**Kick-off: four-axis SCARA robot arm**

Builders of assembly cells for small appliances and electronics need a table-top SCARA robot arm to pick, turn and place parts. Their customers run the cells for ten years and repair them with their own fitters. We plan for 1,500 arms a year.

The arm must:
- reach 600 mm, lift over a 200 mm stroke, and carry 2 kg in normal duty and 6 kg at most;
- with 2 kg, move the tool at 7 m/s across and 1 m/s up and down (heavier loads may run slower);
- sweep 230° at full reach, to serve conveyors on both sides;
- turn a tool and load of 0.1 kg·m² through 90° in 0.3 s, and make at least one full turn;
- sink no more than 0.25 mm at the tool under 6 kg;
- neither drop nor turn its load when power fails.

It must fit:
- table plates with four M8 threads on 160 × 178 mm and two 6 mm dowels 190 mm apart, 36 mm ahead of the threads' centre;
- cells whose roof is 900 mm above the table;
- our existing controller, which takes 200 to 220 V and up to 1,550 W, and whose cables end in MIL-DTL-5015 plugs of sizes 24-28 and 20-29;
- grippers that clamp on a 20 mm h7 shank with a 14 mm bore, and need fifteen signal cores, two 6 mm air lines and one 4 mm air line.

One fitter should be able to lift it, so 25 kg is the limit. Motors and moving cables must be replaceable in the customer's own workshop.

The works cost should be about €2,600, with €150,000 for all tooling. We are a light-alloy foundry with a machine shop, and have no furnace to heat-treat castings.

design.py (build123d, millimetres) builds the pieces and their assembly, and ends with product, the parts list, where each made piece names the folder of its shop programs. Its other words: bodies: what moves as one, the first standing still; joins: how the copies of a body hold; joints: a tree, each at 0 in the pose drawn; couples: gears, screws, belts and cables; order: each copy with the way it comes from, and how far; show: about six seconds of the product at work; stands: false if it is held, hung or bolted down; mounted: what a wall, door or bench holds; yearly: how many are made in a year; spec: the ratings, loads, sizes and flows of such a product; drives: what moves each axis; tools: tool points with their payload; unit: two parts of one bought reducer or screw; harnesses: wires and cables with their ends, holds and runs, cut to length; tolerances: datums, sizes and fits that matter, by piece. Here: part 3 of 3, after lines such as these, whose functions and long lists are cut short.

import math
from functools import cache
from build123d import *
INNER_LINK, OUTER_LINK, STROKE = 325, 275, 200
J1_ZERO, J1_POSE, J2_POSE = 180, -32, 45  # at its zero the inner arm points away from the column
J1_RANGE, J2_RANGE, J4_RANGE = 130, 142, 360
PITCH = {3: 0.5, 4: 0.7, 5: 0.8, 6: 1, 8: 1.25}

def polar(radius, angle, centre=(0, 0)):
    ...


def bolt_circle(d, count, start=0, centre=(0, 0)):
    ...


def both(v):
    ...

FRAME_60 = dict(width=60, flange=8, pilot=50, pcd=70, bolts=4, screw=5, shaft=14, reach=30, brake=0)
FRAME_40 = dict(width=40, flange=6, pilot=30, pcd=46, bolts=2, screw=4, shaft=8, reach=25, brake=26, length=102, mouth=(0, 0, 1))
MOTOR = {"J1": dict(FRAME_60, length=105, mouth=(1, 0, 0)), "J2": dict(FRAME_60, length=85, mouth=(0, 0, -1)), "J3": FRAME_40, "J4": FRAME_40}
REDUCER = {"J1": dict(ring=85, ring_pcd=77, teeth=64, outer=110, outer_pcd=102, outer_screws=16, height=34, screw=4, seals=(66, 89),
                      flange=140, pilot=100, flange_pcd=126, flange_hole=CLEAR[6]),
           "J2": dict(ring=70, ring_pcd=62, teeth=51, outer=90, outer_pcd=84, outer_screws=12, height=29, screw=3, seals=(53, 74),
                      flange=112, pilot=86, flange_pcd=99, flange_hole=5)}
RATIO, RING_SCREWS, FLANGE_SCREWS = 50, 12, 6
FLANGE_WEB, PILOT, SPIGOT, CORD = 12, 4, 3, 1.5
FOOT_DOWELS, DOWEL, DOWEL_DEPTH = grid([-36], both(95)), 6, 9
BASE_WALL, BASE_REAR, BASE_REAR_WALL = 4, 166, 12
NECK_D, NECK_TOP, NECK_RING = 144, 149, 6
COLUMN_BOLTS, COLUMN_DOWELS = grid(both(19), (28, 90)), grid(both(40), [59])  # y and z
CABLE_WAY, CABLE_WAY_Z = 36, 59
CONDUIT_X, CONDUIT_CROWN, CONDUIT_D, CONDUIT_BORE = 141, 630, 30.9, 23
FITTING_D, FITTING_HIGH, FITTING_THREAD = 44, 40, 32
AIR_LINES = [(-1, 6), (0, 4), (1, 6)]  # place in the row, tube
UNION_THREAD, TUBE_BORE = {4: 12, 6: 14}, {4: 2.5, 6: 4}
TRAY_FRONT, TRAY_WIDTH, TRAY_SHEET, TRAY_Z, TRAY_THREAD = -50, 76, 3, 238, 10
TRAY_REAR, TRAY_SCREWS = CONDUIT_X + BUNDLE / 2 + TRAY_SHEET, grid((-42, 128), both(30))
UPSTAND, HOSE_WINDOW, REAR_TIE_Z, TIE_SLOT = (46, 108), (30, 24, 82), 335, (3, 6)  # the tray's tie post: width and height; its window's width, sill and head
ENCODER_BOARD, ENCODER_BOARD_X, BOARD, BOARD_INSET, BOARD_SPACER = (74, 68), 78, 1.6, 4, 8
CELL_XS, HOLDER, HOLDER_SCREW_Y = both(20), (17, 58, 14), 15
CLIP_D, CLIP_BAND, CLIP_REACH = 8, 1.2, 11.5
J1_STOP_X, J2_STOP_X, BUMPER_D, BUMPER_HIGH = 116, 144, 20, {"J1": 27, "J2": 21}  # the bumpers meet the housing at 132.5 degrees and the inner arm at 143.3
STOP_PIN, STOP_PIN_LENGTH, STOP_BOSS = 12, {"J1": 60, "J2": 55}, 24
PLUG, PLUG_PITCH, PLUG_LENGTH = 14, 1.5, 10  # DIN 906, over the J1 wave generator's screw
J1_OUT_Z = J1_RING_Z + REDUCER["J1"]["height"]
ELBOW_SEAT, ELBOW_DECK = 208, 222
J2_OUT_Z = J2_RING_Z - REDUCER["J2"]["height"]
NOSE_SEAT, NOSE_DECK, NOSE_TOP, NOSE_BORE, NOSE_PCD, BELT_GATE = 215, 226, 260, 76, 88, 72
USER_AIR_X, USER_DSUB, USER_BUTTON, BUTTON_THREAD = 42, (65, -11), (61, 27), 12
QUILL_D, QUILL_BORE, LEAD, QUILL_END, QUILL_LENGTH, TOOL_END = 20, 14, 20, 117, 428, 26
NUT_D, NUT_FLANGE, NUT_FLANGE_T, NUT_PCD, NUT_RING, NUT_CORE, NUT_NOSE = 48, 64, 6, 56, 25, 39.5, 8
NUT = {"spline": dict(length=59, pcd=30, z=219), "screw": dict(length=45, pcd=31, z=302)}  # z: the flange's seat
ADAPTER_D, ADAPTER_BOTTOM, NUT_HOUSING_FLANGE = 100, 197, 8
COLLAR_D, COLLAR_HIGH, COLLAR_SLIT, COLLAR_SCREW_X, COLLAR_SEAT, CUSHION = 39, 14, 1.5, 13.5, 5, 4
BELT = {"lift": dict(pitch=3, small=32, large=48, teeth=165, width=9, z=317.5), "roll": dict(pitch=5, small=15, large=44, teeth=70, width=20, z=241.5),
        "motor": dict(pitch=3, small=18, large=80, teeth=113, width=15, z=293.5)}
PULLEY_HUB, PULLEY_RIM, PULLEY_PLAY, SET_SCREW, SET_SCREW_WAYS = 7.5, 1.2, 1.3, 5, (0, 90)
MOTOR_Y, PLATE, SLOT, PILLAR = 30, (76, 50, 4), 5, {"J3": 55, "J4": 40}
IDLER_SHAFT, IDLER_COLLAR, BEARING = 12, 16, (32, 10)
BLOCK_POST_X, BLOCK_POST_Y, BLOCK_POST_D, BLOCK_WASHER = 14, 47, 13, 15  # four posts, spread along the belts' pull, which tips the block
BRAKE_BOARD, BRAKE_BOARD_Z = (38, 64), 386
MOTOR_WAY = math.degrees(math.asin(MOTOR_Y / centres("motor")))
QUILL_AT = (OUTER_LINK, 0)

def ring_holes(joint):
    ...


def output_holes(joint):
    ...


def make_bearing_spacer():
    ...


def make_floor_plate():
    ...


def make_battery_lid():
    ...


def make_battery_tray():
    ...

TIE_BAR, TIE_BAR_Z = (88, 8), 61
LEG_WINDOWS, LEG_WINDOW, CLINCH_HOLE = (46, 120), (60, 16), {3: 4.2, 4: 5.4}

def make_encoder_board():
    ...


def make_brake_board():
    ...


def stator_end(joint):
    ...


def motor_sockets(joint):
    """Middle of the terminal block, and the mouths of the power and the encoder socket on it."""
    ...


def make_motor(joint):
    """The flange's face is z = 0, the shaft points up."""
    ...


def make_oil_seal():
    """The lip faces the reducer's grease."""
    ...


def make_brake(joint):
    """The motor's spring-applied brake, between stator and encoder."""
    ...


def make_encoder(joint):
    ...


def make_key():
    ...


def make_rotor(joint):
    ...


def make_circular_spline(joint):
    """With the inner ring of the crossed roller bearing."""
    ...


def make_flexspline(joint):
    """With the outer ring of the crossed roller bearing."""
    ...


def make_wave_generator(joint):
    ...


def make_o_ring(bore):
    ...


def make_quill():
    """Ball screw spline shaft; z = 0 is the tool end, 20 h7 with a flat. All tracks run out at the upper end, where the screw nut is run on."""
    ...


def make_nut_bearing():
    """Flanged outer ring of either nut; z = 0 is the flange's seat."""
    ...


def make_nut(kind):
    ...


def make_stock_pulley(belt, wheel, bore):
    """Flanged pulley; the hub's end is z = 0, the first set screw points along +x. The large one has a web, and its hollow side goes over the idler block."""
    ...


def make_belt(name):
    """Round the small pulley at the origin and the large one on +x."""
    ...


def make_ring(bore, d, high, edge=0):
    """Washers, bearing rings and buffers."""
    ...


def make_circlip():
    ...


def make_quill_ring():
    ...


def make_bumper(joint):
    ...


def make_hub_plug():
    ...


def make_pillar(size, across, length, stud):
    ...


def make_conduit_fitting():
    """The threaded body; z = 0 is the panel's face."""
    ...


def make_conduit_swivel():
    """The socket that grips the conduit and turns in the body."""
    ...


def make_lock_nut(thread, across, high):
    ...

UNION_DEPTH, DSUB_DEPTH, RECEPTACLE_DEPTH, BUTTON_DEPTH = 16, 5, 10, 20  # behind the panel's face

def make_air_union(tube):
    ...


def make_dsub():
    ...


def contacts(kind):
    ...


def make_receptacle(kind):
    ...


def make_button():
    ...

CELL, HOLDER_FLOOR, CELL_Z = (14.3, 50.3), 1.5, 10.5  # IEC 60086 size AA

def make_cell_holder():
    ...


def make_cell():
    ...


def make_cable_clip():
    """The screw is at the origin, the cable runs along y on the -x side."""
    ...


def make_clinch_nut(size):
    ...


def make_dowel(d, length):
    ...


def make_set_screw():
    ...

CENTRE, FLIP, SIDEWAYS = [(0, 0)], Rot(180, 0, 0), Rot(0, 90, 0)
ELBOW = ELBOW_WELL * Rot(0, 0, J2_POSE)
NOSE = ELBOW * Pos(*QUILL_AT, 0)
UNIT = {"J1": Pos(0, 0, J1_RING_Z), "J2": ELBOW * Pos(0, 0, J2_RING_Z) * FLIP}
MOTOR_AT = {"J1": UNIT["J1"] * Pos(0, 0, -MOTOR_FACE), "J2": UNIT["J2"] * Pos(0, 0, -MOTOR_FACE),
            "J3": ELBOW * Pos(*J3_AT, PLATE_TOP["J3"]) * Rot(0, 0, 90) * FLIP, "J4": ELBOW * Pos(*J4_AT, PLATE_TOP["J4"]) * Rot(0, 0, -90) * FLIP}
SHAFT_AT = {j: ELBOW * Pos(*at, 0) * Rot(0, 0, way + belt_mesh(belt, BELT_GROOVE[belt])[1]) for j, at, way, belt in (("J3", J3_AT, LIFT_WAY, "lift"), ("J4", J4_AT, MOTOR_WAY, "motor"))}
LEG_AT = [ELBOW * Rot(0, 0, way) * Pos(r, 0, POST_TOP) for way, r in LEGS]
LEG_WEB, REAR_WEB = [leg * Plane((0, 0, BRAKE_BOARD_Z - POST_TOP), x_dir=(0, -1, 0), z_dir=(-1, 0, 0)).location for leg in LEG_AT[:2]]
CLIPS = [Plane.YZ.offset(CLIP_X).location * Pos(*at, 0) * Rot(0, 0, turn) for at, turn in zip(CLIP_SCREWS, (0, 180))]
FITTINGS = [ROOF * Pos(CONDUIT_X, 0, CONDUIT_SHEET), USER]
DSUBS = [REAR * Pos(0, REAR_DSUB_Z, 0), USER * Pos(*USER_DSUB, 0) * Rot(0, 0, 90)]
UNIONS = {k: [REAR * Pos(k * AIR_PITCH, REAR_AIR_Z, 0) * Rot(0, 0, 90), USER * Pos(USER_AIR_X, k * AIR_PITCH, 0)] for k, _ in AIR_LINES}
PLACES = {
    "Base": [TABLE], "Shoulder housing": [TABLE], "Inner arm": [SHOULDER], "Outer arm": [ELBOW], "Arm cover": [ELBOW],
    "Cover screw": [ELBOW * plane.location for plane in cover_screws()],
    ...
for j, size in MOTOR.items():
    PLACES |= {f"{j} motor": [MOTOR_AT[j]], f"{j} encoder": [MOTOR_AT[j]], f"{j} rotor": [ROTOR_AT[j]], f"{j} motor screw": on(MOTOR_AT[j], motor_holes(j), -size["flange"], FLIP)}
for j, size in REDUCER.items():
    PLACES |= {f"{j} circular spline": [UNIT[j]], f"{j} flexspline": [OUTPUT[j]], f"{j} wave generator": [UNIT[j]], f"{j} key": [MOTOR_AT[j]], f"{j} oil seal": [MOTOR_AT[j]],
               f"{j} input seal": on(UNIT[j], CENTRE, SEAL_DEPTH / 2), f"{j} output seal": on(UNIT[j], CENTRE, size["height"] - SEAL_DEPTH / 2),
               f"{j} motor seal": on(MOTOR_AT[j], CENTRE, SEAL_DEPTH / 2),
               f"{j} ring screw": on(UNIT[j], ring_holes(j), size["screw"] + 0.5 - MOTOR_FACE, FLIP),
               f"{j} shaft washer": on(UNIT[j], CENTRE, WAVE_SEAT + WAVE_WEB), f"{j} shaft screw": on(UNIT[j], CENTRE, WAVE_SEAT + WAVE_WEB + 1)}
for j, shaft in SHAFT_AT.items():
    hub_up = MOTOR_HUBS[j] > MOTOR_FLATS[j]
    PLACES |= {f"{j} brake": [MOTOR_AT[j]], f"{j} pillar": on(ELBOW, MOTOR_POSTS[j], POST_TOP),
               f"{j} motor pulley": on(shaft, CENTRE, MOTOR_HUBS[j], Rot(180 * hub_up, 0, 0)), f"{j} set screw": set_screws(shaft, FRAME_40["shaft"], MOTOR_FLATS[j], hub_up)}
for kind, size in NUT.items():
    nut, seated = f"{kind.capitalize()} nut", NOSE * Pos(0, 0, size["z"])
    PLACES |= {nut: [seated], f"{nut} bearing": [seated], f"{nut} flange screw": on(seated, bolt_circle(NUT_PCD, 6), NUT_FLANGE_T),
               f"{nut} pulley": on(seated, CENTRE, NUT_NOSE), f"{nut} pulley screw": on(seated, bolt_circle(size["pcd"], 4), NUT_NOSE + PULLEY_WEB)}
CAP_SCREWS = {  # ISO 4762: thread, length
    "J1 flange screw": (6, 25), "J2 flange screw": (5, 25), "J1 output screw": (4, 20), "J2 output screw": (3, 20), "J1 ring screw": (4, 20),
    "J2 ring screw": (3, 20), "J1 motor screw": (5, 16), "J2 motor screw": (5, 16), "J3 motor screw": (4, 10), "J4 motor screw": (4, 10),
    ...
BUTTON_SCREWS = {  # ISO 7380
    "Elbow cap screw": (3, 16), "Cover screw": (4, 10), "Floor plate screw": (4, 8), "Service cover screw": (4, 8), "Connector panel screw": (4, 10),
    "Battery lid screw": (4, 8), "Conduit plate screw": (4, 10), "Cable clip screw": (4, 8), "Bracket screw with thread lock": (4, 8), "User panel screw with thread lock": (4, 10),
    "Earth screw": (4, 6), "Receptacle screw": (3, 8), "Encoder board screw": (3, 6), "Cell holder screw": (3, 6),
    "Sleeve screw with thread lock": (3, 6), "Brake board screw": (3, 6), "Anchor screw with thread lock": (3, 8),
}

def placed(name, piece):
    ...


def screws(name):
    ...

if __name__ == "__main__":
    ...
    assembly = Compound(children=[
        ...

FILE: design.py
        *placed("Battery lid", make_battery_lid()),  # Battery lid
        *placed("Floor plate", make_floor_plate()),  # Floor plate
        *placed("Battery tray", make_battery_tray()),  # Battery tray
        *placed("Encoder board", make_encoder_board()),  # Encoder board
        *placed("Brake board", make_brake_board()),  # Brake board
        *placed("Quill", make_quill()),  # Quill
        *placed("Quill ring", make_quill_ring()),  # Quill ring
        *placed("Bearing spacer", make_bearing_spacer()),  # Bearing spacer
        *placed("Circlip", make_circlip()),  # Circlip
        *placed("Conduit fitting", make_conduit_fitting()),  # Conduit fitting
        *placed("Conduit swivel", make_conduit_swivel()),  # Conduit swivel
        *placed("Cell holder", make_cell_holder()),  # Cell holder
        *placed("Cable clip", make_cable_clip()),  # Cable clip
        *placed("Clinch nut", make_clinch_nut(4)),  # Clinch nut
        *placed("Anchor nut", make_clinch_nut(3)),  # Anchor nut
        *placed("J1 motor", make_motor("J1")),  # J1 motor
        *placed("J1 encoder", make_encoder("J1")),  # J1 encoder
        *placed("J1 rotor", make_rotor("J1")),  # J1 rotor
        *placed("J2 motor", make_motor("J2")),  # J2 motor
        *placed("J2 encoder", make_encoder("J2")),  # J2 encoder
        *placed("J2 rotor", make_rotor("J2")),  # J2 rotor
        *placed("J3 motor", make_motor("J3")),  # J3 motor
        *placed("J3 encoder", make_encoder("J3")),  # J3 encoder
        *placed("J3 rotor", make_rotor("J3")),  # J3 rotor
        *placed("J4 motor", make_motor("J4")),  # J4 motor
        *placed("J4 encoder", make_encoder("J4")),  # J4 encoder
        *placed("J4 rotor", make_rotor("J4")),  # J4 rotor
        *placed("J1 circular spline", make_circular_spline("J1")),  # J1 circular spline
        *placed("J1 flexspline", make_flexspline("J1")),  # J1 flexspline
        *placed("J1 wave generator", make_wave_generator("J1")),  # J1 wave generator
        *placed("J1 key", make_key()),  # J1 key
        *placed("J1 oil seal", make_oil_seal()),  # J1 oil seal
        *placed("J1 input seal", make_o_ring(REDUCER["J1"]["seals"][0])),  # J1 input seal
        *placed("J1 output seal", make_o_ring(REDUCER["J1"]["seals"][1])),  # J1 output seal
        *placed("J1 motor seal", make_o_ring(FRAME_60["pilot"])),  # J1 motor seal
        *placed("J1 stop bumper", make_bumper("J1")),  # J1 stop bumper
        *placed("J2 circular spline", make_circular_spline("J2")),  # J2 circular spline
        *placed("J2 flexspline", make_flexspline("J2")),  # J2 flexspline
        *placed("J2 wave generator", make_wave_generator("J2")),  # J2 wave generator
        *placed("J2 key", make_key()),  # J2 key
        *placed("J2 oil seal", make_oil_seal()),  # J2 oil seal
        *placed("J2 input seal", make_o_ring(REDUCER["J2"]["seals"][0])),  # J2 input seal
        *placed("J2 output seal", make_o_ring(REDUCER["J2"]["seals"][1])),  # J2 output seal
        *placed("J2 motor seal", make_o_ring(FRAME_60["pilot"])),  # J2 motor seal
        *placed("J2 stop bumper", make_bumper("J2")),  # J2 stop bumper
        *placed("Spline nut", make_nut("spline")),  # Spline nut
        *placed("Screw nut", make_nut("screw")),  # Screw nut
        *placed("Spline nut bearing", make_nut_bearing()),  # Spline nut bearing
        *placed("Screw nut bearing", make_nut_bearing()),  # Screw nut bearing
        *placed("J3 brake", make_brake("J3")),  # J3 brake
        *placed("J4 brake", make_brake("J4")),  # J4 brake
        *placed("J3 motor pulley", make_stock_pulley("lift", "small", FRAME_40["shaft"])),  # J3 motor pulley
        *placed("J4 motor pulley", make_stock_pulley("motor", "small", FRAME_40["shaft"])),  # J4 motor pulley
        *placed("Idler small pulley", make_stock_pulley("roll", "small", IDLER_SHAFT)),  # Idler small pulley
        *placed("Idler large pulley", make_stock_pulley("motor", "large", IDLER_SHAFT)),  # Idler large pulley
        *placed("Lift belt", make_belt("lift")),  # Lift belt
        *placed("Roll belt", make_belt("roll")),  # Roll belt
        *placed("Roll motor belt", make_belt("motor")),  # Roll motor belt
        *placed("Idler bearing inner", make_ring(IDLER_SHAFT, 18.4, BEARING[1])),  # Idler bearing inner
        *placed("Idler bearing outer", make_ring(19, *BEARING, 0.3)),  # Idler bearing outer
        *placed("Stop cushion", make_ring(QUILL_D + 1, 32, CUSHION)),  # Stop cushion
        *placed("J3 pillar", make_pillar(5, 8, PILLAR["J3"], 8)),  # J3 pillar
        *placed("J4 pillar", make_pillar(5, 8, PILLAR["J4"], 8)),  # J4 pillar
        *placed("Board pillar", make_pillar(3, 5.5, BOARD_SPACER, 6)),  # Board pillar
        *placed("Lock nut M32", make_lock_nut(FITTING_THREAD, 36, 4)),  # Lock nut M32
        *placed("Lock nut M14", make_lock_nut(14, 17, 2.5)),  # Lock nut M14
        *placed("Lock nut M12", make_lock_nut(12, 15, 2.5)),  # Lock nut M12
        *placed("Air union 6", make_air_union(6)),  # Air union 6
        *placed("Air union 4", make_air_union(4)),  # Air union 4
        *placed("Brake release button", make_button()),  # Brake release button
        *placed("User socket", make_dsub()),  # User socket
        *placed("Screwlock", make_pillar(3, 4.75, 5, 5)),  # Screwlock
        *placed("Power receptacle", make_receptacle("power")),  # Power receptacle
        *placed("Signal receptacle", make_receptacle("signal")),  # Signal receptacle
        *placed("Backup cell", make_cell()),  # Backup cell
        *placed("Column dowel", make_dowel(DOWEL, 16)),  # Column dowel
        *placed("J1 stop pin", make_dowel(STOP_PIN, STOP_PIN_LENGTH["J1"])),  # J1 stop pin
        *placed("J2 stop pin", make_dowel(STOP_PIN, STOP_PIN_LENGTH["J2"])),  # J2 stop pin
        *placed("Hub plug", make_hub_plug()),  # Hub plug
        *placed("Clinch standoff", make_ring(3, CLINCH_HOLE[3], BOARD_SPACER)),  # Clinch standoff
        *placed("J1 shaft washer", make_ring(5.3, 10, 1)),  # J1 shaft washer
        *placed("J2 shaft washer", make_ring(5.3, 10, 1)),  # J2 shaft washer
        *placed("Idler washer", make_ring(5.3, BLOCK_WASHER, 1)),  # Idler washer
        *placed("Motor plate washer", make_ring(5.3, 10, 1)),  # Motor plate washer
        *placed("J3 set screw", make_set_screw()),  # J3 set screw
        *placed("J4 set screw", make_set_screw()),  # J4 set screw
        *placed("Idler set screw", make_set_screw()),  # Idler set screw
        *screws("J1 flange screw"),  # J1 flange screw
        *screws("J2 flange screw"),  # J2 flange screw
        *screws("J1 output screw"),  # J1 output screw
        *screws("J2 output screw"),  # J2 output screw
        *screws("J1 ring screw"),  # J1 ring screw
        *screws("J2 ring screw"),  # J2 ring screw
        *screws("J1 motor screw"),  # J1 motor screw
        *screws("J2 motor screw"),  # J2 motor screw
        *screws("J3 motor screw"),  # J3 motor screw
        *screws("J4 motor screw"),  # J4 motor screw
        *screws("J1 shaft screw"),  # J1 shaft screw
        *screws("J2 shaft screw"),  # J2 shaft screw
        *screws("Column bolt"),  # Column bolt
        *screws("Tray screw"),  # Tray screw
        *screws("Nut adapter screw"),  # Nut adapter screw
        *screws("Nut housing screw"),  # Nut housing screw
        *screws("Collar screw"),  # Collar screw
        *screws("Idler screw"),  # Idler screw
        *screws("Motor plate screw"),  # Motor plate screw
        *screws("Spline nut flange screw"),  # Spline nut flange screw
        *screws("Screw nut flange screw"),  # Screw nut flange screw
        *screws("Spline nut pulley screw"),  # Spline nut pulley screw
        *screws("Screw nut pulley screw"),  # Screw nut pulley screw
        *screws("Elbow cap screw"),  # Elbow cap screw
        *screws("Cover screw"),  # Cover screw
        *screws("Floor plate screw"),  # Floor plate screw
        *screws("Service cover screw"),  # Service cover screw
        *screws("Connector panel screw"),  # Connector panel screw
        *screws("Battery lid screw"),  # Battery lid screw
        *screws("Conduit plate screw"),  # Conduit plate screw
        *screws("Cable clip screw"),  # Cable clip screw
        *screws("Bracket screw with thread lock"),  # Bracket screw with thread lock
        *screws("User panel screw with thread lock"),  # User panel screw with thread lock
        *screws("Earth screw"),  # Earth screw
        *screws("Receptacle screw"),  # Receptacle screw
        *screws("Encoder board screw"),  # Encoder board screw
        *screws("Cell holder screw"),  # Cell holder screw
        *screws("Sleeve screw with thread lock"),  # Sleeve screw with thread lock
        *screws("Brake board screw"),  # Brake board screw
        *screws("Anchor screw with thread lock"),  # Anchor screw with thread lock
    ])


# ---- The product

def each(*names):
    return [f"{name}-{k + 1}" for name in names for k in range(len(PLACES[name]))]


def spot(frame, x=0, y=0, z=0):
    return [round(v, 4) for v in (frame * Pos(x, y, z)).position]


def way(frame, x=0, y=0, z=0):
    return [round(v, 6) for v in (frame * Pos(x, y, z)).position - frame.position]


def made(name, material, finish, **more):
    return {name: {"folder": name.lower().replace(" ", "_"), "material": material, "finish": finish, **more}}


def bought(name, material, finish, grams, **more):
    return {"bought": name, "material": material, "finish": finish, "grams": grams, **more}


def threads(points, d, z0, z1, male=False, pitch=None):
    return [{"male": male, "d": d, "pitch": pitch or PITCH[d], "from": [x, y, z0], "to": [x, y, z1]} for x, y in points]


def pillar(size, length, stud, grams):
    return bought(f"male-female hexagon standoff M{size} x {length} + {stud}, steel", "steel", "zinc steel", grams,
                  threads=threads(CENTRE, size, 0, -stud, True) + threads(CENTRE, size, length, max(length - 10, 2)))


def stock_pulley(belt, wheel, bore, grams):
    return bought(f"timing pulley HTD {BELT[belt]['pitch']}M, {BELT[belt][wheel]} teeth, {BELT[belt]['width']} mm belt, bore {bore}", "aluminium 6061", "aluminium", grams,
                  threads=[{"male": False, "d": 4, "pitch": PITCH[4], "from": [*polar(bore / 2, angle), PULLEY_HUB / 2], "to": [*polar(bore / 2 + SET_SCREW, angle), PULLEY_HUB / 2]} for angle in SET_SCREW_WAYS])


def timing_belt(name, grams):
    belt = BELT[name]
    return bought(f"timing belt HTD {belt['pitch']}M, {belt['pitch']} mm pitch, {belt['width']} wide, endless, {belt['teeth'] * belt['pitch']} long, {belt['teeth']} teeth", "rubber", "black rubber", grams, flexible=True)


CAST, BAR, LIGHT_SHEET, WHITE = "aluminium A356", "aluminium 6061-T6", "aluminium 5052-H32", "#e9e9e7 paint"
SCREW_SPLINE = "ball screw spline 20 x 20, hollow, with rotary screw nut and rotary spline nut on angular contact bearings"
SWIVEL_FITTING = f"swivel conduit fitting M32 x 1.5, for corrugated conduit NW {CONDUIT_BORE}"
PIECES = {
    **made("Base", CAST, WHITE), **made("Shoulder housing", f"{CAST}-T6", WHITE), **made("Inner arm", CAST, WHITE), **made("Outer arm", CAST, WHITE),
    **made("Arm cover", "PC-ABS V0", "#e9e9e7 plastic"),
    **made("Shoulder flange", BAR, "aluminium"), **made("Elbow flange", BAR, "aluminium"), **made("Elbow cap", BAR, "aluminium"),

    **made("Nut adapter", BAR, "aluminium"), **made("Nut housing", BAR, "aluminium"), **made("Nut sleeve", BAR, "#1c5fae anodised"),
    **made("Spline nut pulley", BAR, "aluminium"), **made("Screw nut pulley", BAR, "aluminium"),
    **made("Idler block", BAR, "aluminium"), **made("Idler shaft", "steel C45", "bright steel"), **made("Bearing spacer", BAR, "aluminium"),
    **made("Stop collar", "stainless steel 303", "stainless steel"),
    **made("Motor plate", "mild steel S235", "zinc steel"), **made("Bracket leg", LIGHT_SHEET, "aluminium"), **made("Cable anchor", LIGHT_SHEET, "aluminium"),
    **made("User panel", LIGHT_SHEET, WHITE), **made("Connector panel", LIGHT_SHEET, WHITE), **made("Conduit plate", LIGHT_SHEET, WHITE),
    **made("Service cover", LIGHT_SHEET, WHITE), **made("Battery lid", LIGHT_SHEET, WHITE),
    **made("Floor plate", LIGHT_SHEET, "aluminium"), **made("Battery tray", LIGHT_SHEET, "aluminium"),
    **made("Encoder board", "FR4", "green"), **made("Brake board", "FR4", "green"),
    "Quill": bought(SCREW_SPLINE, "bearing steel", "bright steel", 520),
    "Spline nut": bought(SCREW_SPLINE, "bearing steel", "bright steel", 230, threads=threads(bolt_circle(NUT["spline"]["pcd"], 4), 4, NUT_NOSE, 0)),
    "Screw nut": bought(SCREW_SPLINE, "bearing steel", "bright steel", 190, threads=threads(bolt_circle(NUT["screw"]["pcd"], 4), 4, NUT_NOSE, 0)),
    "Spline nut bearing": bought(SCREW_SPLINE, "bearing steel", "grey steel", 150), "Screw nut bearing": bought(SCREW_SPLINE, "bearing steel", "grey steel", 150),
    "Quill ring": bought("round wire circlip DIN 7993 A 20, wire 2, groove 18", "spring steel", "blackened spring steel", 1.5, flexible=True),
    "J3 motor pulley": stock_pulley("lift", "small", 8, 24), "J4 motor pulley": stock_pulley("motor", "small", 8, 11),
    "Idler small pulley": stock_pulley("roll", "small", IDLER_SHAFT, 20), "Idler large pulley": stock_pulley("motor", "large", IDLER_SHAFT, 105),
    "Lift belt": timing_belt("lift", 10), "Roll belt": timing_belt("roll", 25), "Roll motor belt": timing_belt("motor", 11),
    "Idler bearing inner": {"bought": "BEARING 6201"}, "Idler bearing outer": {"bought": "BEARING 6201"},
    "Circlip": bought("bore circlip DIN 472 32 x 1.2, groove 33.7 x 1.3", "spring steel", "blackened spring steel", 2.3, flexible=True),
    **{f"{j} stop pin": {"bought": f"ISO2338 {STOP_PIN}x{length}"} for j, length in STOP_PIN_LENGTH.items()},
    **{f"{j} stop bumper": bought(f"urethane sleeve {STOP_PIN} x {BUMPER_D} x {high}, 90 Shore A", "TPU", finish, round(0.24 * high, 1))
       for (j, high), finish in zip(BUMPER_HIGH.items(), ("#d8d8d4 plastic", "dark grey plastic"))},
    "Hub plug": bought(f"hexagon socket screw plug DIN 906 M{PLUG} x {PLUG_PITCH}, with sealant", "steel", "zinc steel", 9.4, threads=threads(CENTRE, PLUG, 0, -PLUG_LENGTH, True, PLUG_PITCH)),
    "Stop cushion": bought("urethane washer 21 x 32 x 4, self-adhesive", "TPU", "#d8d8d4 plastic", 2.4),
    **{f"{j} pillar": pillar(5, high, 8, round(0.43 * high)) for j, high in PILLAR.items()}, "Board pillar": pillar(3, BOARD_SPACER, 6, 1.7),
    "Conduit fitting": bought(SWIVEL_FITTING, "PA6", "black plastic", 13, threads=threads(CENTRE, FITTING_THREAD, 0, -11, True, 1.5)),
    "Conduit swivel": bought(SWIVEL_FITTING, "PA6", "black plastic", 20),
    "Lock nut M32": bought("hex lock nut M32x1.5, 36 across flats, 4 high", "brass", "nickel", 11, threads=threads(CENTRE, FITTING_THREAD, 0, 4, pitch=1.5)),
    "Lock nut M14": bought("hex lock nut M14x1, 17 across flats, 2.5 high", "brass", "nickel", 2, threads=threads(CENTRE, 14, 0, 2.5, pitch=1)),
    "Lock nut M12": bought("hex lock nut M12x1, 15 across flats, 2.5 high", "brass", "nickel", 1.7, threads=threads(CENTRE, 12, 0, 2.5, pitch=1)),
    **{f"Air union {tube}": bought(f"bulkhead push-in union for {tube} mm tube, M{d} x 1, 10 bar", "brass", "nickel", 3 * tube, threads=threads(CENTRE, d, 0, -12, True, 1)) for tube, d in UNION_THREAD.items()},
    "Brake release button": bought("momentary push switch M12 x 1, high bezel, 2 A 36 V", "stainless steel", "stainless steel", 12, threads=threads(CENTRE, BUTTON_THREAD, 0, -14, True, 1)),
    "User socket": bought("D-sub socket DA-15 with solder cups, 3 A", "steel shell, PBT insert", "nickel", 9),
    "Screwlock": bought("D-sub female screwlock M3, 5 high, 5 stud", "brass", "nickel", 1, threads=threads(CENTRE, 3, 0, -5, True) + threads(CENTRE, 3, 5, 2)),
    "Power receptacle": bought("circular flange receptacle MS3102 24-28, 24 pins, 13 A 250 V", "aluminium shell", "nickel", 65),
    "Signal receptacle": bought("circular flange receptacle MS3102 20-29, 17 pins, 13 A 250 V", "aluminium shell", "nickel", 42),
    "Cell holder": bought("holder for one AA cell, 58 x 17 x 14, with leads", "PP", "black plastic", 6),
    "Backup cell": bought("lithium primary cell ER14505, size AA, 3.6 V 2.4 Ah", "steel can", "purple plastic", 18),
    "Cable clip": bought("nylon P-clip 8 mm, 10 wide, M4, black", "PA6", "black plastic", 0.7, flexible=True),
    "Column dowel": {"bought": "ISO2338 6x16"}, "Clinch nut": {"bought": "CLINCH M4"}, "Anchor nut": {"bought": "CLINCH M3"}, "Clinch standoff": {"bought": "STANDOFF M3x8"},
    **{name: {"bought": "ISO7089 M5"} for name in ("J1 shaft washer", "J2 shaft washer", "Motor plate washer")},
    "Idler washer": bought(f"large or penny washer ISO7093 M5, {BLOCK_WASHER} x 1, zinc steel", "mild steel", "zinc steel", 1.2),
    **{name: {"bought": f"ISO4026 M4x{SET_SCREW}"} for name in ("J3 set screw", "J4 set screw", "Idler set screw")},
    **{name: {"bought": f"ISO4762 M{size}x{length}"} for name, (size, length) in CAP_SCREWS.items()},
    **{name: {"bought": f"ISO7380 M{size}x{length}", "finish": "stainless steel"} for name, (size, length) in BUTTON_SCREWS.items()},
}
for j, watts, torque, grams in (("J1", 400, 1.27, 1200), ("J2", 200, 0.64, 850), ("J3", 100, 0.32, 440), ("J4", 100, 0.32, 440)):
    option = "oil seal" if j in REDUCER else "holding brake 0.38 N m, 24 V 0.3 A"
    name = f"AC servo motor {watts} W, 200 V, {torque} N m, 6000 rpm, {MOTOR[j]['width']} mm flange, 17-bit absolute encoder, with {option}"
    PIECES |= {f"{j} motor": bought(name, "aluminium, electrical steel and copper", "black paint", round(0.7 * grams)), f"{j} encoder": bought(name, "PBT", "dark red plastic", round(0.05 * grams)),
               f"{j} rotor": bought(name, "steel", "bright steel", round(0.25 * grams), threads=threads(CENTRE * (j in REDUCER), 5, FRAME_60["reach"], FRAME_60["reach"] - 10))}
    PIECES |= {f"{j} oil seal": bought(name, "rubber NBR", "black rubber", 1)} if j in REDUCER else {f"{j} brake": bought(name, "steel and copper", "black paint", 180)}
for j, frame, torque, grams in (("J1", 25, 39, (480, 640, 190)), ("J2", 20, 25, (310, 370, 130))):
    size, name = REDUCER[j], f"strain wave reducer, hat unit size {frame}, {RATIO} to 1, {torque} N m, with crossed roller bearing"
    PIECES |= {f"{j} circular spline": bought(name, "alloy steel", "grey steel", grams[0], threads=threads(ring_holes(j), size["screw"], 0, 11)),
               f"{j} flexspline": bought(name, "alloy steel", "bright steel", grams[1], threads=threads(output_holes(j), size["screw"], size["height"], size["height"] - 13)),
               f"{j} wave generator": bought(name, "alloy steel", "bright steel", grams[2]),
               f"{j} key": bought("round-ended motor shaft key 5 x 5 x 16", "steel C45", "bright steel", 2.9),
               f"{j} motor seal": {"bought": f"ORING {FRAME_60['pilot']}x{CORD}", "material": "rubber NBR"},
               f"{j} input seal": {"bought": f"ORING {size['seals'][0]}x{CORD}", "material": "rubber NBR"}, f"{j} output seal": {"bought": f"ORING {size['seals'][1]}x{CORD}", "material": "rubber NBR"}}

ABOVE, BELOW, BEHIND = [0, 0, 1], [0, 0, -1], [1, 0, 0]
OVER_QUILL = QUILL_END + QUILL_LENGTH - ADAPTER_BOTTOM


def put(copies, source=ABOVE, travel=50):
    """A step of assembly; a piece's name stands for all its copies."""
    return {"put": (each(copies) if copies in PLACES else [copies]) if isinstance(copies, str) else copies, "from": source, "travel": travel}


def group(name, first, *steps):
    return {"group": name, "steps": [{"put": [first] if isinstance(first, str) else first}, *steps]}


def servo(j):
    return each(f"{j} motor", f"{j} rotor", f"{j} encoder", f"{j} oil seal" if j in REDUCER else f"{j} brake")


def reducer_steps(j, out, back):
    return [put(f"{j} input seal", out), put(each(f"{j} circular spline", f"{j} flexspline", f"{j} wave generator"), out), put(f"{j} ring screw", back)]


def servo_steps(j, out, back):
    return [put(f"@{j} servo", back, 80), put(f"{j} motor screw", back, 110), put(f"{j} shaft washer", out), put(f"{j} shaft screw", out), put(f"{j} output seal", out)]


def panel_steps(k, out, back):
    return [put(f"User socket-{k + 1}", out), put(each("Screwlock")[2 * k:2 * k + 2], out), put(each("Air union 6")[k::2], out), put(each("Lock nut M14")[k::2], back),
            put(f"Air union 4-{k + 1}", out), put(f"Lock nut M12-{k + 1}", back)]


def along_axis(copy, travel=30):
    name, _, number = copy.rpartition("-")
    return put(copy, way(PLACES[name][int(number) - 1], z=1), travel)


# Screws that turn with a shaft or ride on the arms go in with thread lock, except those of the plastic cover
ORDER = [
    *[group(f"{j} servo", servo(j), put(f"{j} key", way(MOTOR_AT[j], 1)), along_axis(f"{j} motor seal-1", 40)) for j in REDUCER],
    group("shoulder drive", "Shoulder flange-1", *reducer_steps("J1", ABOVE, BELOW), *servo_steps("J1", ABOVE, BELOW)),
    # The spline nut never leaves its shaft. The screw nut stays on its maker's transfer tube until it is run on.
    group("spline nut", each("Spline nut bearing", "Spline nut", "Quill"), put("Nut adapter", BELOW, 120), put("Spline nut flange screw"), put("Spline nut pulley", ABOVE, OVER_QUILL), put("Spline nut pulley screw")),
    group("screw nut", each("Screw nut bearing", "Screw nut"), put("Nut housing", BELOW, 70), put("Screw nut flange screw"), put("Screw nut pulley"), put("Screw nut pulley screw")),
    group("idler", "Idler shaft-1", put(["Idler bearing inner-1", "Idler bearing outer-1"], BELOW), put("Bearing spacer"), put(["Idler bearing inner-2", "Idler bearing outer-2"]), put("Idler block", BELOW, 70), put("Circlip"),
          put("Idler small pulley", BELOW), *map(along_axis, each("Idler set screw")[:2]), put("Idler large pulley"), *map(along_axis, each("Idler set screw")[2:])),
    *[group(f"{j} drive", f"Motor plate-{k}", put(servo(j)), put(f"{j} motor screw", ABOVE, 110), put(f"{j} motor pulley", BELOW), *map(along_axis, each(f"{j} set screw"))) for k, j in enumerate(PILLAR, 1)],
    group("leg 1", "Bracket leg-1", put(each("Clinch nut")[:2], BELOW, 20), put("Clinch standoff", way(LEG_WEB, z=-1)), put("Brake board", way(LEG_WEB, z=1)), put("Brake board screw", way(LEG_WEB, z=1))),
    group("leg 2", "Bracket leg-2", put(each("Clinch nut")[2:4], BELOW, 20), *map(along_axis, each("Anchor nut", "Cable anchor", "Anchor screw with thread lock"))),
    group("leg 3", "Bracket leg-3", put(each("Clinch nut")[4:], BELOW, 20)),
    group("user panel", "User panel-1", put(["Conduit fitting-2", "Conduit swivel-2"]), put("Lock nut M32-2", BELOW), put("Brake release button"), put("Lock nut M12-3", BELOW), *panel_steps(1, ABOVE, BELOW)),
    group("connector panel", "Connector panel-1", *panel_steps(0, BEHIND, [-1, 0, 0]), put(each("Power receptacle", "Signal receptacle"), BEHIND), put("Receptacle screw", BEHIND)),
    group("conduit plate", "Conduit plate-1", put(["Conduit fitting-1", "Conduit swivel-1"]), put("Lock nut M32-1", BELOW)),
    group("tray", "Battery tray-1", put("Board pillar"), put("Encoder board"), put("Encoder board screw"), put("Cell holder"), put("Cell holder screw")),
    group("inner arm casting", "Inner arm-1", put("J1 stop pin")), group("outer arm casting", "Outer arm-1", put("J2 stop pin", BELOW)),
    group("outer arm", "Elbow flange-1", *reducer_steps("J2", BELOW, ABOVE), put("@outer arm casting"), put("J2 flange screw", ABOVE, 90), *servo_steps("J2", BELOW, ABOVE),
          put("J2 stop bumper", BELOW), put("@spline nut", BELOW, OVER_QUILL), put("Nut adapter screw", BELOW), put("Nut sleeve", BELOW, 100), put("Sleeve screw with thread lock", BELOW),
          put("J3 pillar"), put("J4 pillar"), put("Roll belt", ABOVE, OVER_QUILL), {"put": ["@idler"], "path": [way(ELBOW, 20), [0, 0, 110]]}, put("Idler washer"), put("Idler screw"),
          # The nut spins in its bearing as it goes down, and finds its place on the shaft before its housing is screwed tight.
          put("@screw nut", ABOVE, OVER_QUILL), put("Nut housing screw", ABOVE, 90),
          put("Stop cushion-1", BELOW), put("Stop collar-1", BELOW), along_axis("Collar screw-1"), put("Stop cushion-2"), put("Stop collar-2"),
          # The slack collar is slid down while the ring snaps in, and drawn up over it before it is clamped.
          put("Quill ring"), along_axis("Collar screw-2"),
          # These two belts are endless, and are flexed over the pulleys' flanges while they are slack
          {"put": ["Roll motor belt-1"], "in_place": "wound"}, {"put": ["@J4 drive"], "path": [way(ELBOW, *polar(12, MOTOR_WAY)), [0, 0, 60]]},
          {"put": ["Lift belt-1"], "in_place": "wound"}, put("@J3 drive", ABOVE, 120), put("Motor plate washer", ABOVE, 110), put("Motor plate screw", ABOVE, 120)),
    {"put": ["Base-1"]}, put("@shoulder drive", ABOVE, 130), put("J1 flange screw", ABOVE, 70), put("@inner arm casting", ABOVE, 100), put("J1 output screw"), put("Hub plug"), put("J1 stop bumper"),
    put("@outer arm", ABOVE, 90), put("J2 output screw", BELOW), put("Elbow cap", BELOW), put("Elbow cap screw", BELOW),
    *[put(f"@leg {k}", ABOVE, 200) for k in (1, 2, 3)], put("Bracket screw with thread lock"), put("@user panel"), put("User panel screw with thread lock"), put("Earth screw-2"),
    # The arm's loom is now fast in the arm only. Its rear end, with the conduit plate and five small plugs, hangs free, and the cover is threaded over it.
    put("Arm cover", ABOVE, 300), *[along_axis(copy) for copy in each("Cover screw")],
    put("Column dowel", BEHIND), {"put": ["Shoulder housing-1"], "path": [[12, 0, 0], [0, 0, 260]]}, put("Column bolt", BEHIND, 70), put("@tray", ABOVE, 230), put("Tray screw", ABOVE, 250),
    # The loom's air tubes drop down the column, and are pushed into their unions while the connector panel is held off its window.
    put("@conduit plate"), put("Conduit plate screw"), put("@connector panel", BEHIND), put("Connector panel screw", BEHIND),
    # Loom and pigtails are clipped, tied and plugged through the service window and the battery lid's opening.
    put("Earth screw-1", BEHIND), *[{"put": [clip], "path": [[10, 0, 0], way(place, CLIP_REACH), [50, 0, 0]]} for clip, place in zip(each("Cable clip"), CLIPS)], put("Cable clip screw", BEHIND),
    put("Backup cell", ABOVE, 250), put("Battery lid"), put("Battery lid screw"), put("Service cover", BEHIND), put("Service cover screw", BEHIND),
    put("Floor plate", BELOW), put("Floor plate screw", BELOW),
]

# Supply. The controller, a cabinet of its own on 200 to 220 V and 1550 W, feeds both receptacles:
# - four servo stages, three phases at 200 V: J1 2.8 A (8.4 peak), J2 1.6 A (4.8), J3 and J4 1.1 A (3.3), each by its own four cores;
# - 24 V, 0.8 A and the brake relay's contact, by three cores to the brake board, which feeds the J3 and J4 brakes (0.3 A each) and the release button;
# - 5 V, 0.6 A and four RS-485 pairs to the encoder board, which adds 3.6 V from the cells and serves each encoder by three screened twisted pairs.
# The two-channel emergency stop is the controller's: it ramps the axes down, then cuts the servo stages and opens the brake relay. Without power it shorts the motors' windings.
# The two brakes' springs then hold both nuts, and so the quill.
# Mains fuses, the earth leakage breaker and the fuses of the 24 V and 5 V outputs are the controller's too.
# Each motor, the column and the outer arm have an earth core; the other castings and the panels are bonded through masked faces and their screws.
# Each screen's drain wire has a pin at both ends: the encoder's frame, the board's screen rail, which a pillar earths to the tray, and pin 17 of the signal receptacle.
# A 15-core line and three air tubes run from the rear panel to the arm's panel for the tool.
# The loom that moves is a spare part of its own: it ends in the housing in two inline plugs, three board plugs and the push-in unions.
BRAKE_NETS, MOTOR_AMPS, ARM_MOTORS = ["+24V", "GND", "LIFT"], {"J1": 2.8, "J2": 1.6, "J3": 1.1, "J4": 1.1}, ("J2", "J3", "J4")
CORE_COLOURS = ["white", "brown", "green", "yellow", "grey", "pink", "blue", "red", "black", "violet", "orange"]
ENCODER_COLOURS, PHASES = ["red", "black", "blue", "violet", "orange", "brown", "grey"], {"U": "red", "V": "white", "W": "blue", "PE": "green-yellow"}
ARCH = [(10, 534), (46, 578), (123, 620), (221, CONDUIT_CROWN), (321, 611), (398, 566), (438, 521)]  # from the housing's fitting toward the elbow, and height
ARCH_WAY = math.degrees(math.atan2(ELBOW.position.Y, ELBOW.position.X - CONDUIT_X))


def encoder_nets(joint):
    return ["+5V", "GND", f"{joint}_A", f"{joint}_B", "VBAT", "GND", "SCREEN"]


def end(copy, by, frame, at, out, row=(1, 0, 0), **more):
    return {"on": copy, "by": by, "at": spot(frame, *at), "out": way(frame, *out), "row": way(frame, *row), **more}


def motor_end(joint, k):
    return end(f"{joint} motor-1", ("Micro-Fit 2x2", "Micro-Fit 2x4")[k], MOTOR_AT[joint], motor_sockets(joint)[1][k], MOTOR[joint]["mouth"], (0, 1, 0), keyed="by numbered sleeves")


def solder_cups(copy, frame, points, depth, **when):
    return end(copy, "solder", frame, (0, 0, -depth), BELOW, pins={str(k + 1): spot(frame, *at, -depth) for k, at in enumerate(points)}, **when)


def arm(*points):
    return [spot(ELBOW, *point) for point in points]


def phases(joint):
    """Pin, net, colour and amps of a motor's cores."""
    return [(pin, phase if phase == "PE" else f"{joint}_{phase}", colour, MOTOR_AMPS[joint] * (phase != "PE")) for pin, (phase, colour) in enumerate(PHASES.items(), 1)]


def encoder_cable(joint):
    return {"kind": "7x0.14 screened robot cable, three twisted pairs and drain wire", "d": 3.8, "from": f"{joint}_board", "to": f"{joint}_encoder",
            "cores": [[net, str(pin), str(pin), colour, 0.1] for pin, (net, colour) in enumerate(zip(encoder_nets(joint), ENCODER_COLOURS), 1)]}


def servo_ends(joint, **when):
    return {f"{joint}_motor": motor_end(joint, 0), f"{joint}_encoder": motor_end(joint, 1), f"{joint}_board": {"board": "Encoder board-1", "ref": joint, "keyed": "by numbered sleeves", **when}}


def inline(kind, side, **more):
    """The arm's half (side 1) or the base's (-1) of a plug pair in the housing."""
    by, at = INLINE[kind]
    return {"by": by, "at": at, "out": [-side, 0, 0], "row": ABOVE, **more}


def clipped(k):
    return {"by": f"Cable clip-{k}", "at": spot(CLIPS[k - 1], -CLIP_REACH, 0, CLIP_D / 2 + CLIP_BAND), "along": ABOVE, "after": f"Cable clip-{k}"}


def pair(name, after, ends, nets, run, size, amps):
    return {"name": name, "after": after, "ends": dict(zip("ab", ends)), "runs": [{"via": ["a", *run, "b"], "cover": "twisted"}],
            "wires": [[net, f"a.{pin}", f"b.{pin}", f"{size} {colour}", amps] for pin, net, colour in zip((1, 2), nets, ("red", "black"))]}


REAR_END, ON_BENCH = {"after": "@connector panel"}, {"after": "Receptacle screw-1"}
INLINE = {"power": ("Mini-Fit 2x8", [95, -36, 365]), "user": ("Micro-Fit 2x8", [95, 36, 365])}
POST_X, POST_BAR_Y = TRAY_REAR - TRAY_SHEET / 2, UPSTAND[0] / 2
USER_CABLE = {"kind": "15x0.1 robot cable", "d": 4.6, "from": "user_plug", "to": "user", "cores": [[f"USER{pin}", str(pin), str(pin), CORE_COLOURS[pin % 11], 0.5] for pin in range(1, 16)]}
# What the power plug carries to the arm: net, far end, size, colour, amps. Loose fine-stranded cores bear the twist best.
ARM_POWER = [*[(net, f"{j}_motor.{pin}", "AWG22", colour, amps) for j in ARM_MOTORS for pin, net, colour, amps in phases(j)],
             *[(net, f"brake.{pin}", "AWG22", colour, 0.6) for pin, (net, colour) in enumerate(zip(BRAKE_NETS, ("orange", "black", "violet")), 1)],
             ("PE", "earth.1", "0.75 mm2", PHASES["PE"], 0)]
SIGNALS = [*[(net, colour, 0.1) for j in MOTOR for net, colour in zip(encoder_nets(j)[:4], ENCODER_COLOURS)], ("SCREEN", ENCODER_COLOURS[-1], 0)]  # net, colour, amps
HARNESSES = [
    # The conduit turns in its swivels. The bundle is tied only at the anchor and the tray's post, about 850 mm apart, and twists freely between them.
    {"name": "Arm", "after": "User panel screw with thread lock-1",
     "ends": {"power_plug": inline("power", 1, mates="Base.power_plug", fitted_in_place=True, **REAR_END), "user_plug": inline("user", 1, mates="User.user_plug", fitted_in_place=True, **REAR_END),
              "user": solder_cups("User socket-2", DSUBS[1], contacts("user"), DSUB_DEPTH),
              **{f"air{k + 2}_{side}": end(f"Air union {tube}-{n + 1 + 2 * (k > 0)}", "fitting", UNIONS[k][n], (0, 0, -UNION_DEPTH), BELOW, **when)
                 for k, tube in AIR_LINES for n, (side, when) in enumerate((("rear", REAR_END), ("arm", {})))},
              **{name: plug for j in ARM_MOTORS for name, plug in servo_ends(j, **REAR_END).items()},
              "brake": {"board": "Brake board-1", "ref": "J1"},
              "earth": end("Earth screw-2", "ring M4", PLACES["Earth screw"][1], (0, 0, 0), (1, 0, 0), ABOVE)},
     "holds": {"rear_swivel": {"by": "Conduit swivel-1", "at": spot(FITTINGS[0], z=FITTING_HIGH / 2), "along": ABOVE, **REAR_END},
               "arm_swivel": {"by": "Conduit swivel-2", "at": spot(FITTINGS[1], z=FITTING_HIGH / 2), "along": BELOW},
               "post": {"tie": "Battery tray-1", "at": [CONDUIT_X, 0, REAR_TIE_Z], "along": ABOVE, **REAR_END}, "anchor": {"tie": "Cable anchor-1", "at": spot(ELBOW, z=BRAKE_BOARD_Z), "along": BELOW},
               "rear_fork": {"at": [CONDUIT_X, 0, REAR_TIE_Z - 17], "along": ABOVE}, "arm_fork": {"at": spot(ELBOW, z=BRAKE_BOARD_Z - 17), "along": BELOW},
               "left_leg": {"tie": "Bracket leg-1", "at": spot(LEG_AT[0], -5.5, 8 - TIE_BAR[0] / 2, TIE_BAR_Z), "along": way(ELBOW, 1)},
               "right_leg": {"tie": "Bracket leg-3", "at": spot(LEG_AT[2], -5.5, TIE_BAR[0] / 2 - 8, TIE_BAR_Z), "along": way(ELBOW, 1)},
               "rear_leg": {"tie": "Bracket leg-2", "at": spot(ELBOW, -52, -14, 320), "along": BELOW}},
     "runs": [{"via": ["rear_swivel", 642, *[[*polar(s, ARCH_WAY, (CONDUIT_X, 0)), z] for s, z in ARCH], "arm_swivel"], "cover": f"conduit {CONDUIT_BORE}"},
              {"via": ["rear_fork", 17, "post", 137, "rear_swivel"], "cover": "braid"}, {"via": ["arm_swivel", 76, "anchor", 17, "arm_fork"], "cover": "braid"},
              {"via": ["power_plug", 175, [55, -30, 335], [110, -12, 292], "rear_fork"], "cover": "ties"}, ["user_plug", 180, [55, 30, 335], [110, 12, 292], "rear_fork"],
              *[[f"air{k + 2}_rear", 215, [177, k * 12, 162], [184, k * 8, 215], [170, k * 8, 260], "rear_fork"] for k, _ in AIR_LINES], *[[f"{j}_board", 90, "rear_fork"] for j in ARM_MOTORS],
              ["arm_fork", 190, *arm((34, -9, 328), (62, -10, 365)), "user"], *[["arm_fork", 145, *arm((22, k * 12, 340), (45, k * 20, 370)), f"air{k + 2}_arm"] for k, _ in AIR_LINES],
              {"via": ["arm_fork", 60, *arm((-8, 10, 352)), "brake"], "cover": "twisted"}, ["arm_fork", 80, "rear_leg", 75, "earth"],
              {"via": ["arm_fork", 100, "J2_motor"], "cover": "twisted"}, ["arm_fork", 100, "J2_encoder"],
              *[run for j, leg, power, encoder in (("J3", "left_leg", 70, 82), ("J4", "right_leg", 78, 60))
                for run in ({"via": ["arm_fork", 78, leg], "cover": "braid"}, {"via": [leg, power, f"{j}_motor"], "cover": "braid"}, [leg, encoder, f"{j}_encoder"])]],
     "wires": [[net, f"power_plug.{pin}", far, f"{size} {colour} PTFE flex 600 V", amps] for pin, (net, far, size, colour, amps) in enumerate(ARM_POWER, 1)],
     "cables": [*map(encoder_cable, ARM_MOTORS), USER_CABLE, *[{"kind": f"PU hose {tube}x{TUBE_BORE[tube]}", "d": tube, "from": f"air{k + 2}_rear", "to": f"air{k + 2}_arm"} for k, tube in AIR_LINES]]},
    # The rear panel's three pigtails are soldered on the bench, and go in through its window and up the column plugs first: power on one side, signals on the other.
    {"name": "Base", "after": "@connector panel",
     "ends": {"power": solder_cups("Power receptacle-1", PLACES["Power receptacle"][0], contacts("power"), RECEPTACLE_DEPTH, **ON_BENCH), "power_plug": inline("power", -1, mates="Arm.power_plug"), **servo_ends("J1"),
              "earth": end("Earth screw-1", "ring M4", PLACES["Earth screw"][0], (0, 0, 0), (0, 1, 0), ABOVE)},
     "holds": {"post": {"tie": "Battery tray-1", "at": [POST_X, -POST_BAR_Y - 3, 308], "along": ABOVE}, "column": clipped(1)},
     "runs": [{"via": ["power", 165, [188, -22, 55], [190, -36, 100], "column"], "cover": "ties"}, {"via": ["column", 138, "post", 88, "power_plug"], "cover": "ties"}, ["column", 62, "earth"],
              ["power", 160, [BASE_REAR, -4, CABLE_WAY_Z - 7], "J1_motor"],
              ["J1_board", 200, [118, 32, 292], [165, 30, 272], [182, -16, 235], "column", 245, [188, -4, 125], [184, 0, 78], [BASE_REAR, 5, CABLE_WAY_Z + 6], "J1_encoder"]],
     "wires": [*[[net, f"power.{4 + pin}", f"power_plug.{pin}", f"{size} {colour} PTFE 600 V", amps] for pin, (net, _, size, colour, amps) in enumerate(ARM_POWER, 1)],
               ["PE", "power.21", "earth.1", "0.75 mm2 green-yellow flex"]],
     "cables": [{"kind": "4x0.5 robot cable", "d": 5.4, "from": "power", "to": "J1_motor", "cores": [[net, str(pin), str(pin), colour, amps] for pin, net, colour, amps in phases("J1")]}, encoder_cable("J1")]},
    {"name": "User", "after": "@connector panel",
     "ends": {"user": solder_cups("User socket-1", DSUBS[0], contacts("user"), DSUB_DEPTH, **ON_BENCH), "user_plug": inline("user", -1, mates="Arm.user_plug")},
     "holds": {"post": {"tie": "Battery tray-1", "at": [POST_X, POST_BAR_Y + 3, 312], "along": ABOVE}},
     "runs": [["user", 238, [192, 16, 122], [197, 34, 150], [197, 26, 200], [160, 26, 265], "post", 85, "user_plug"]], "cables": [USER_CABLE]},
    {"name": "Signal", "after": "@connector panel",
     "ends": {"signal": solder_cups("Signal receptacle-1", PLACES["Signal receptacle"][0], contacts("signal"), RECEPTACLE_DEPTH, **ON_BENCH),
              "jacket": {"by": "strip", "at": [188, 33, 130], "along": ABOVE}, "board": {"board": "Encoder board-1", "ref": "J5"}},
     "holds": {"column": clipped(2)},
     "runs": [["signal", 66, [188, 18, 94], "jacket", 52, "column", 255, [168, 42, 262], [120, 46, 318], [78, 14, 308], "board"]],
     "wires": [[net, f"signal.{pin}", f"jacket.{pin}", f"0.14 mm2 {colour}", amps] for pin, (net, colour, amps) in enumerate(SIGNALS, 1)],
     "cables": [{"kind": "17x0.14 screened cable, eight twisted pairs and drain wire", "d": 6.8, "from": "jacket", "to": "board",
                 "cores": [[net, str(pin), str(pin), colour, amps] for pin, (net, colour, amps) in enumerate(SIGNALS, 1)]}]},
    *[pair(f"{j} brake", "Bracket screw with thread lock-1",
           [end(f"{j} brake-1", "lead", MOTOR_AT[j], (FRAME_40["width"] / 2, 0, stator_end(j) - FRAME_40["brake"] / 2), (1, 0, 0), ABOVE), {"board": "Brake board-1", "ref": ref, "keyed": "either brake suits either socket"}],
           ["COIL", "GND"], run, "AWG24", 0.3) for j, ref, run in (("J3", "J4", [115, *arm((62, 54, 385), (30, 28, 366))]), ("J4", "J2", [190, *arm((62, -52, 378), (54, -30, 356), (54, 24, 352))]))],
    pair("Release", "@user panel", [solder_cups("Brake release button-1", PLACES["Brake release button"][0], bolt_circle(5, 2), BUTTON_DEPTH), {"board": "Brake board-1", "ref": "J3"}], ["KEY", "RELEASE"], [90], "AWG26", 0.6),
    *[pair(f"Cell {k}", "Cell holder screw-1", [end(f"Cell holder-{k}", "lead", PLACES["Cell holder"][k - 1], (0, side * HOLDER[1] / 2, CELL_Z), (0, side, 0)),
                                                {"board": "Encoder board-1", "ref": f"J{5 + k}", "keyed": "either cell suits either socket"}],
           [f"CELL{k}", "GND"], run, "AWG26", 0.01) for k, side, run in ((1, 1, [110, [20, 44, 252]]), (2, -1, [60]))],
]


def hinge(name, parent, child, frame, **more):
    return {"name": name, "type": "hinge", "on": parent, "moves": child, "at": spot(frame), "axis": ABOVE, **more}


product = {
    "name": "SCARA robot arm, four axes, 600 mm reach",
    "yearly": 1500,
    "pieces": PIECES,
    "bodies": {
        "base": ["Base-1"],
        "inner arm": each("Inner arm", "J1 flexspline", "J1 output seal", "J1 output screw", "J2 flexspline", "J2 output seal", "J2 output screw", "Elbow cap", "Elbow cap screw", "J1 stop pin", "J1 stop bumper", "Hub plug"),
        # The belts run round their pulleys, and are listed with the arm that carries them
        "outer arm": each("Outer arm", "Arm cover", "Cover screw", "Elbow flange", "J2 flange screw", "J2 circular spline", "J2 input seal", "J2 motor seal", "J2 oil seal", "J2 ring screw", "J2 stop pin", "J2 stop bumper",
                          *[f"{j} {part}" for j in ("J2", "J3", "J4") for part in ("motor", "encoder", "motor screw")],
                          "Nut adapter", "Nut adapter screw", "Nut housing", "Nut housing screw", "Nut sleeve", "Sleeve screw with thread lock",
                          "Spline nut bearing", "Spline nut flange screw", "Screw nut bearing", "Screw nut flange screw",
                          "Idler block", "Idler bearing outer", "Bearing spacer", "Circlip", "Idler washer", "Idler screw", "Roll belt", "Roll motor belt", "Lift belt",
                          "J3 pillar", "J4 pillar", "Motor plate", "Motor plate washer", "Motor plate screw", "J3 brake", "J4 brake", "Cable anchor", "Anchor nut", "Anchor screw with thread lock",
                          "Bracket leg", "Bracket screw with thread lock", "Clinch nut", "Clinch standoff", "Brake board", "Brake board screw", "User panel", "User panel screw with thread lock", "Brake release button")
        + ["Earth screw-2", "Conduit fitting-2", "Lock nut M32-2", "User socket-2", "Screwlock-3", "Screwlock-4",
           "Air union 6-2", "Air union 6-4", "Air union 4-2", "Lock nut M14-2", "Lock nut M14-4", "Lock nut M12-2", "Lock nut M12-3"],
        "spline nut": each("Spline nut", "Spline nut pulley", "Spline nut pulley screw"),
        "screw nut": each("Screw nut", "Screw nut pulley", "Screw nut pulley screw"),
        "quill": each("Quill", "Quill ring", "Stop collar", "Collar screw", "Stop cushion"),
        "idler": each("Idler shaft", "Idler bearing inner", "Idler small pulley", "Idler large pulley", "Idler set screw"),
        **{f"{j} rotor": each(f"{j} rotor", f"{j} key", f"{j} wave generator", f"{j} shaft washer", f"{j} shaft screw") for j in REDUCER},
        **{f"{j} rotor": each(f"{j} rotor", f"{j} motor pulley", f"{j} set screw") for j in SHAFT_AT},
        "rear swivel": ["Conduit swivel-1"], "arm swivel": ["Conduit swivel-2"],
    },
    "joins": [
        *[[dowel, "Base-1", "press"] for dowel in each("Column dowel")],
        *[[f"J{k} stop pin-1", piece, "press"] for k, link in enumerate(("Inner arm-1", "Outer arm-1"), 1) for piece in (link, f"J{k} stop bumper-1")],
        ["Quill ring-1", "Quill-1", "snap"],
        # Nuts and standoffs are clinched: the sheet flows into their grooves
        *[[nut, f"Bracket leg-{k // 2 + 1}", "press"] for k, nut in enumerate(each("Clinch nut"))],
        *[[nut, "Bracket leg-2", "press"] for nut in each("Anchor nut")],
        *[[standoff, "Bracket leg-1", "press"] for standoff in each("Clinch standoff")],
        *[[inner, "Idler shaft-1", "press"] for inner in each("Idler bearing inner")],
        *[[collar, "Quill-1", "clamp"] for collar in each("Stop collar")],
        *[[f"Stop cushion-{k}", f"Stop collar-{k}", "glue"] for k in (1, 2)],  # by their own adhesive film
        *[[f"Backup cell-{k}", f"Cell holder-{k}", "snap"] for k in (1, 2)],
    ],
    "joints": [
        # Folded to the same side, the outer arm would meet the housing. The controller's zone, in degrees from the stretched arm: J1 is free while J2 is within 115,
        # and held within 122 at J2 120, 95 at J2 130 and 80 at J2 142. The plugs lie below the arm; where the quill crosses their cables, J3 stays raised.
        hinge("J1", "base", "inner arm", Pos(0, 0, J1_OUT_Z), range=[limit - J1_POSE for limit in both(J1_RANGE)]),
        hinge("J2", "inner arm", "outer arm", UNIT["J2"], range=[limit - J2_POSE for limit in both(J2_RANGE)]),
        hinge("J4", "outer arm", "spline nut", PLACES["Spline nut"][0], range=both(J4_RANGE)),
        {"name": "J3", "type": "slide", "on": "spline nut", "moves": "quill", "at": spot(PLACES["Spline nut"][0]), "axis": ABOVE, "range": [-STROKE, 0]},
        hinge("screw nut", "outer arm", "screw nut", PLACES["Screw nut"][0]),
        hinge("idler", "outer arm", "idler", PLACES["Idler block"][0]),
        *[hinge(f"{j} rotor", "base" if j == "J1" else "outer arm", f"{j} rotor", MOTOR_AT[j]) for j in MOTOR],
        *[hinge(name, body, name, fitting, slack=True) for name, body, fitting in zip(("rear swivel", "arm swivel"), ("base", "outer arm"), FITTINGS)],
    ],
    "couples": [
        {"follows": "J1 rotor", "drive": "J1", "ratio": -RATIO, "between": ["J1 wave generator-1", "J1 flexspline-1"], "unit": True},
        {"follows": "J2 rotor", "drive": "J2", "ratio": RATIO, "between": ["J2 wave generator-1", "J2 flexspline-1"], "unit": True},
        # The screw nut follows J3 and J4 together: the controller turns it along with J4, so that the quill keeps its height
        {"follows": "screw nut", "drive": "J3", "ratio": -360 / LEAD, "between": ["Screw nut-1", "Quill-1"], "unit": True},
        # The belts' ratios are those of their teeth: 48 to 32, 44 to 15 and 80 to 18
        {"follows": "J3 rotor", "drive": "screw nut", "between": ["J3 motor pulley-1", "Screw nut pulley-1"], "belt": "Lift belt-1"},
        {"follows": "idler", "drive": "J4", "between": ["Idler small pulley-1", "Spline nut pulley-1"], "belt": "Roll belt-1"},
        {"follows": "J4 rotor", "drive": "idler", "between": ["J4 motor pulley-1", "Idler large pulley-1"], "belt": "Roll motor belt-1"},
    ],
    # The speeds are each axis's own greatest, with the rated 2 kg. The controller scales them by the load, so that J1 stays under its peak:
    # with 6 kg, J2 alone runs at 600 degrees a second at most, and J1 and J2 together at 55%.
    "drives": [
        {"joint": "J1", "by": ["J1 motor-1", "J1 rotor-1"], "rated": 39, "peak": 98, "speed": 420},
        {"joint": "J2", "by": ["J2 motor-1", "J2 rotor-1"], "rated": 22, "peak": 56, "speed": 720},
        {"joint": "J3", "by": ["J3 motor-1", "J3 rotor-1"], "rated": 130, "peak": 390, "speed": 1100, "brake": True, "with": "J4"},
        {"joint": "J4", "by": ["J4 motor-1", "J4 rotor-1"], "rated": 3.7, "peak": 11, "speed": 2000, "brake": True},
    ],
    "tools": [{"on": "Quill-1", "at": spot(NOSE, z=QUILL_END), "payload_kg": 6}],
    "tolerances": {
        "Base": {"general": "ISO 2768-mK", "datums": [[0, 95, 0], [0, 0, NECK_TOP - 3]],
                 "features": [{"at": [0, 0, NECK_TOP - 3], "size": "H7"}, *[{"at": [BASE_REAR - 5, *at], "size": "H7", "position": 0.03} for at in COLUMN_DOWELS]]},
        "Shoulder housing": {"general": "ISO 2768-mK", "features": [{"at": [BASE_REAR + 5, *at], "size": "H7", "position": 0.03} for at in COLUMN_DOWELS]},
        # The places of the far seats keep J2 and the quill parallel to J1.
        "Inner arm": {"general": "ISO 2768-mK", "datums": [[47, 0, J1_OUT_Z], [0, 0, J1_OUT_Z - 1]],
                      "features": [{"at": [INNER_LINK, 0, J2_OUT_Z + 1], "size": "H8", "position": 0.06}, {"at": [INNER_LINK + 38, 0, J2_OUT_Z], "place": 0.03}]},
        "Outer arm": {"general": "ISO 2768-mK", "datums": [[0, 49, ELBOW_SEAT], [0, 0, ELBOW_SEAT + 5]],
                      "features": [{"at": [*QUILL_AT, NOSE_SEAT + 5], "size": "H7", "position": 0.05}, {"at": [OUTER_LINK, 44, NOSE_SEAT], "place": 0.03}]},
    },
    "harnesses": HARNESSES,
    "order": ORDER,
    "show": [
        {"move": {"J3": -110}, "seconds": 0.6}, {"move": {"J3": 0}, "seconds": 0.6},
        {"move": {"J1": 110, "J2": -125, "J4": 360}, "seconds": 1.8},
        {"move": {"J3": -110}, "seconds": 0.6}, {"move": {"J3": 0}, "seconds": 0.6},
        {"move": {"J1": 0, "J2": 0, "J4": 0}, "seconds": 1.8},
    ],
    "stands": False,
    "mounted": ["Base-1"],
    "spec": {"grams": 19500, "watts": 1550},
}
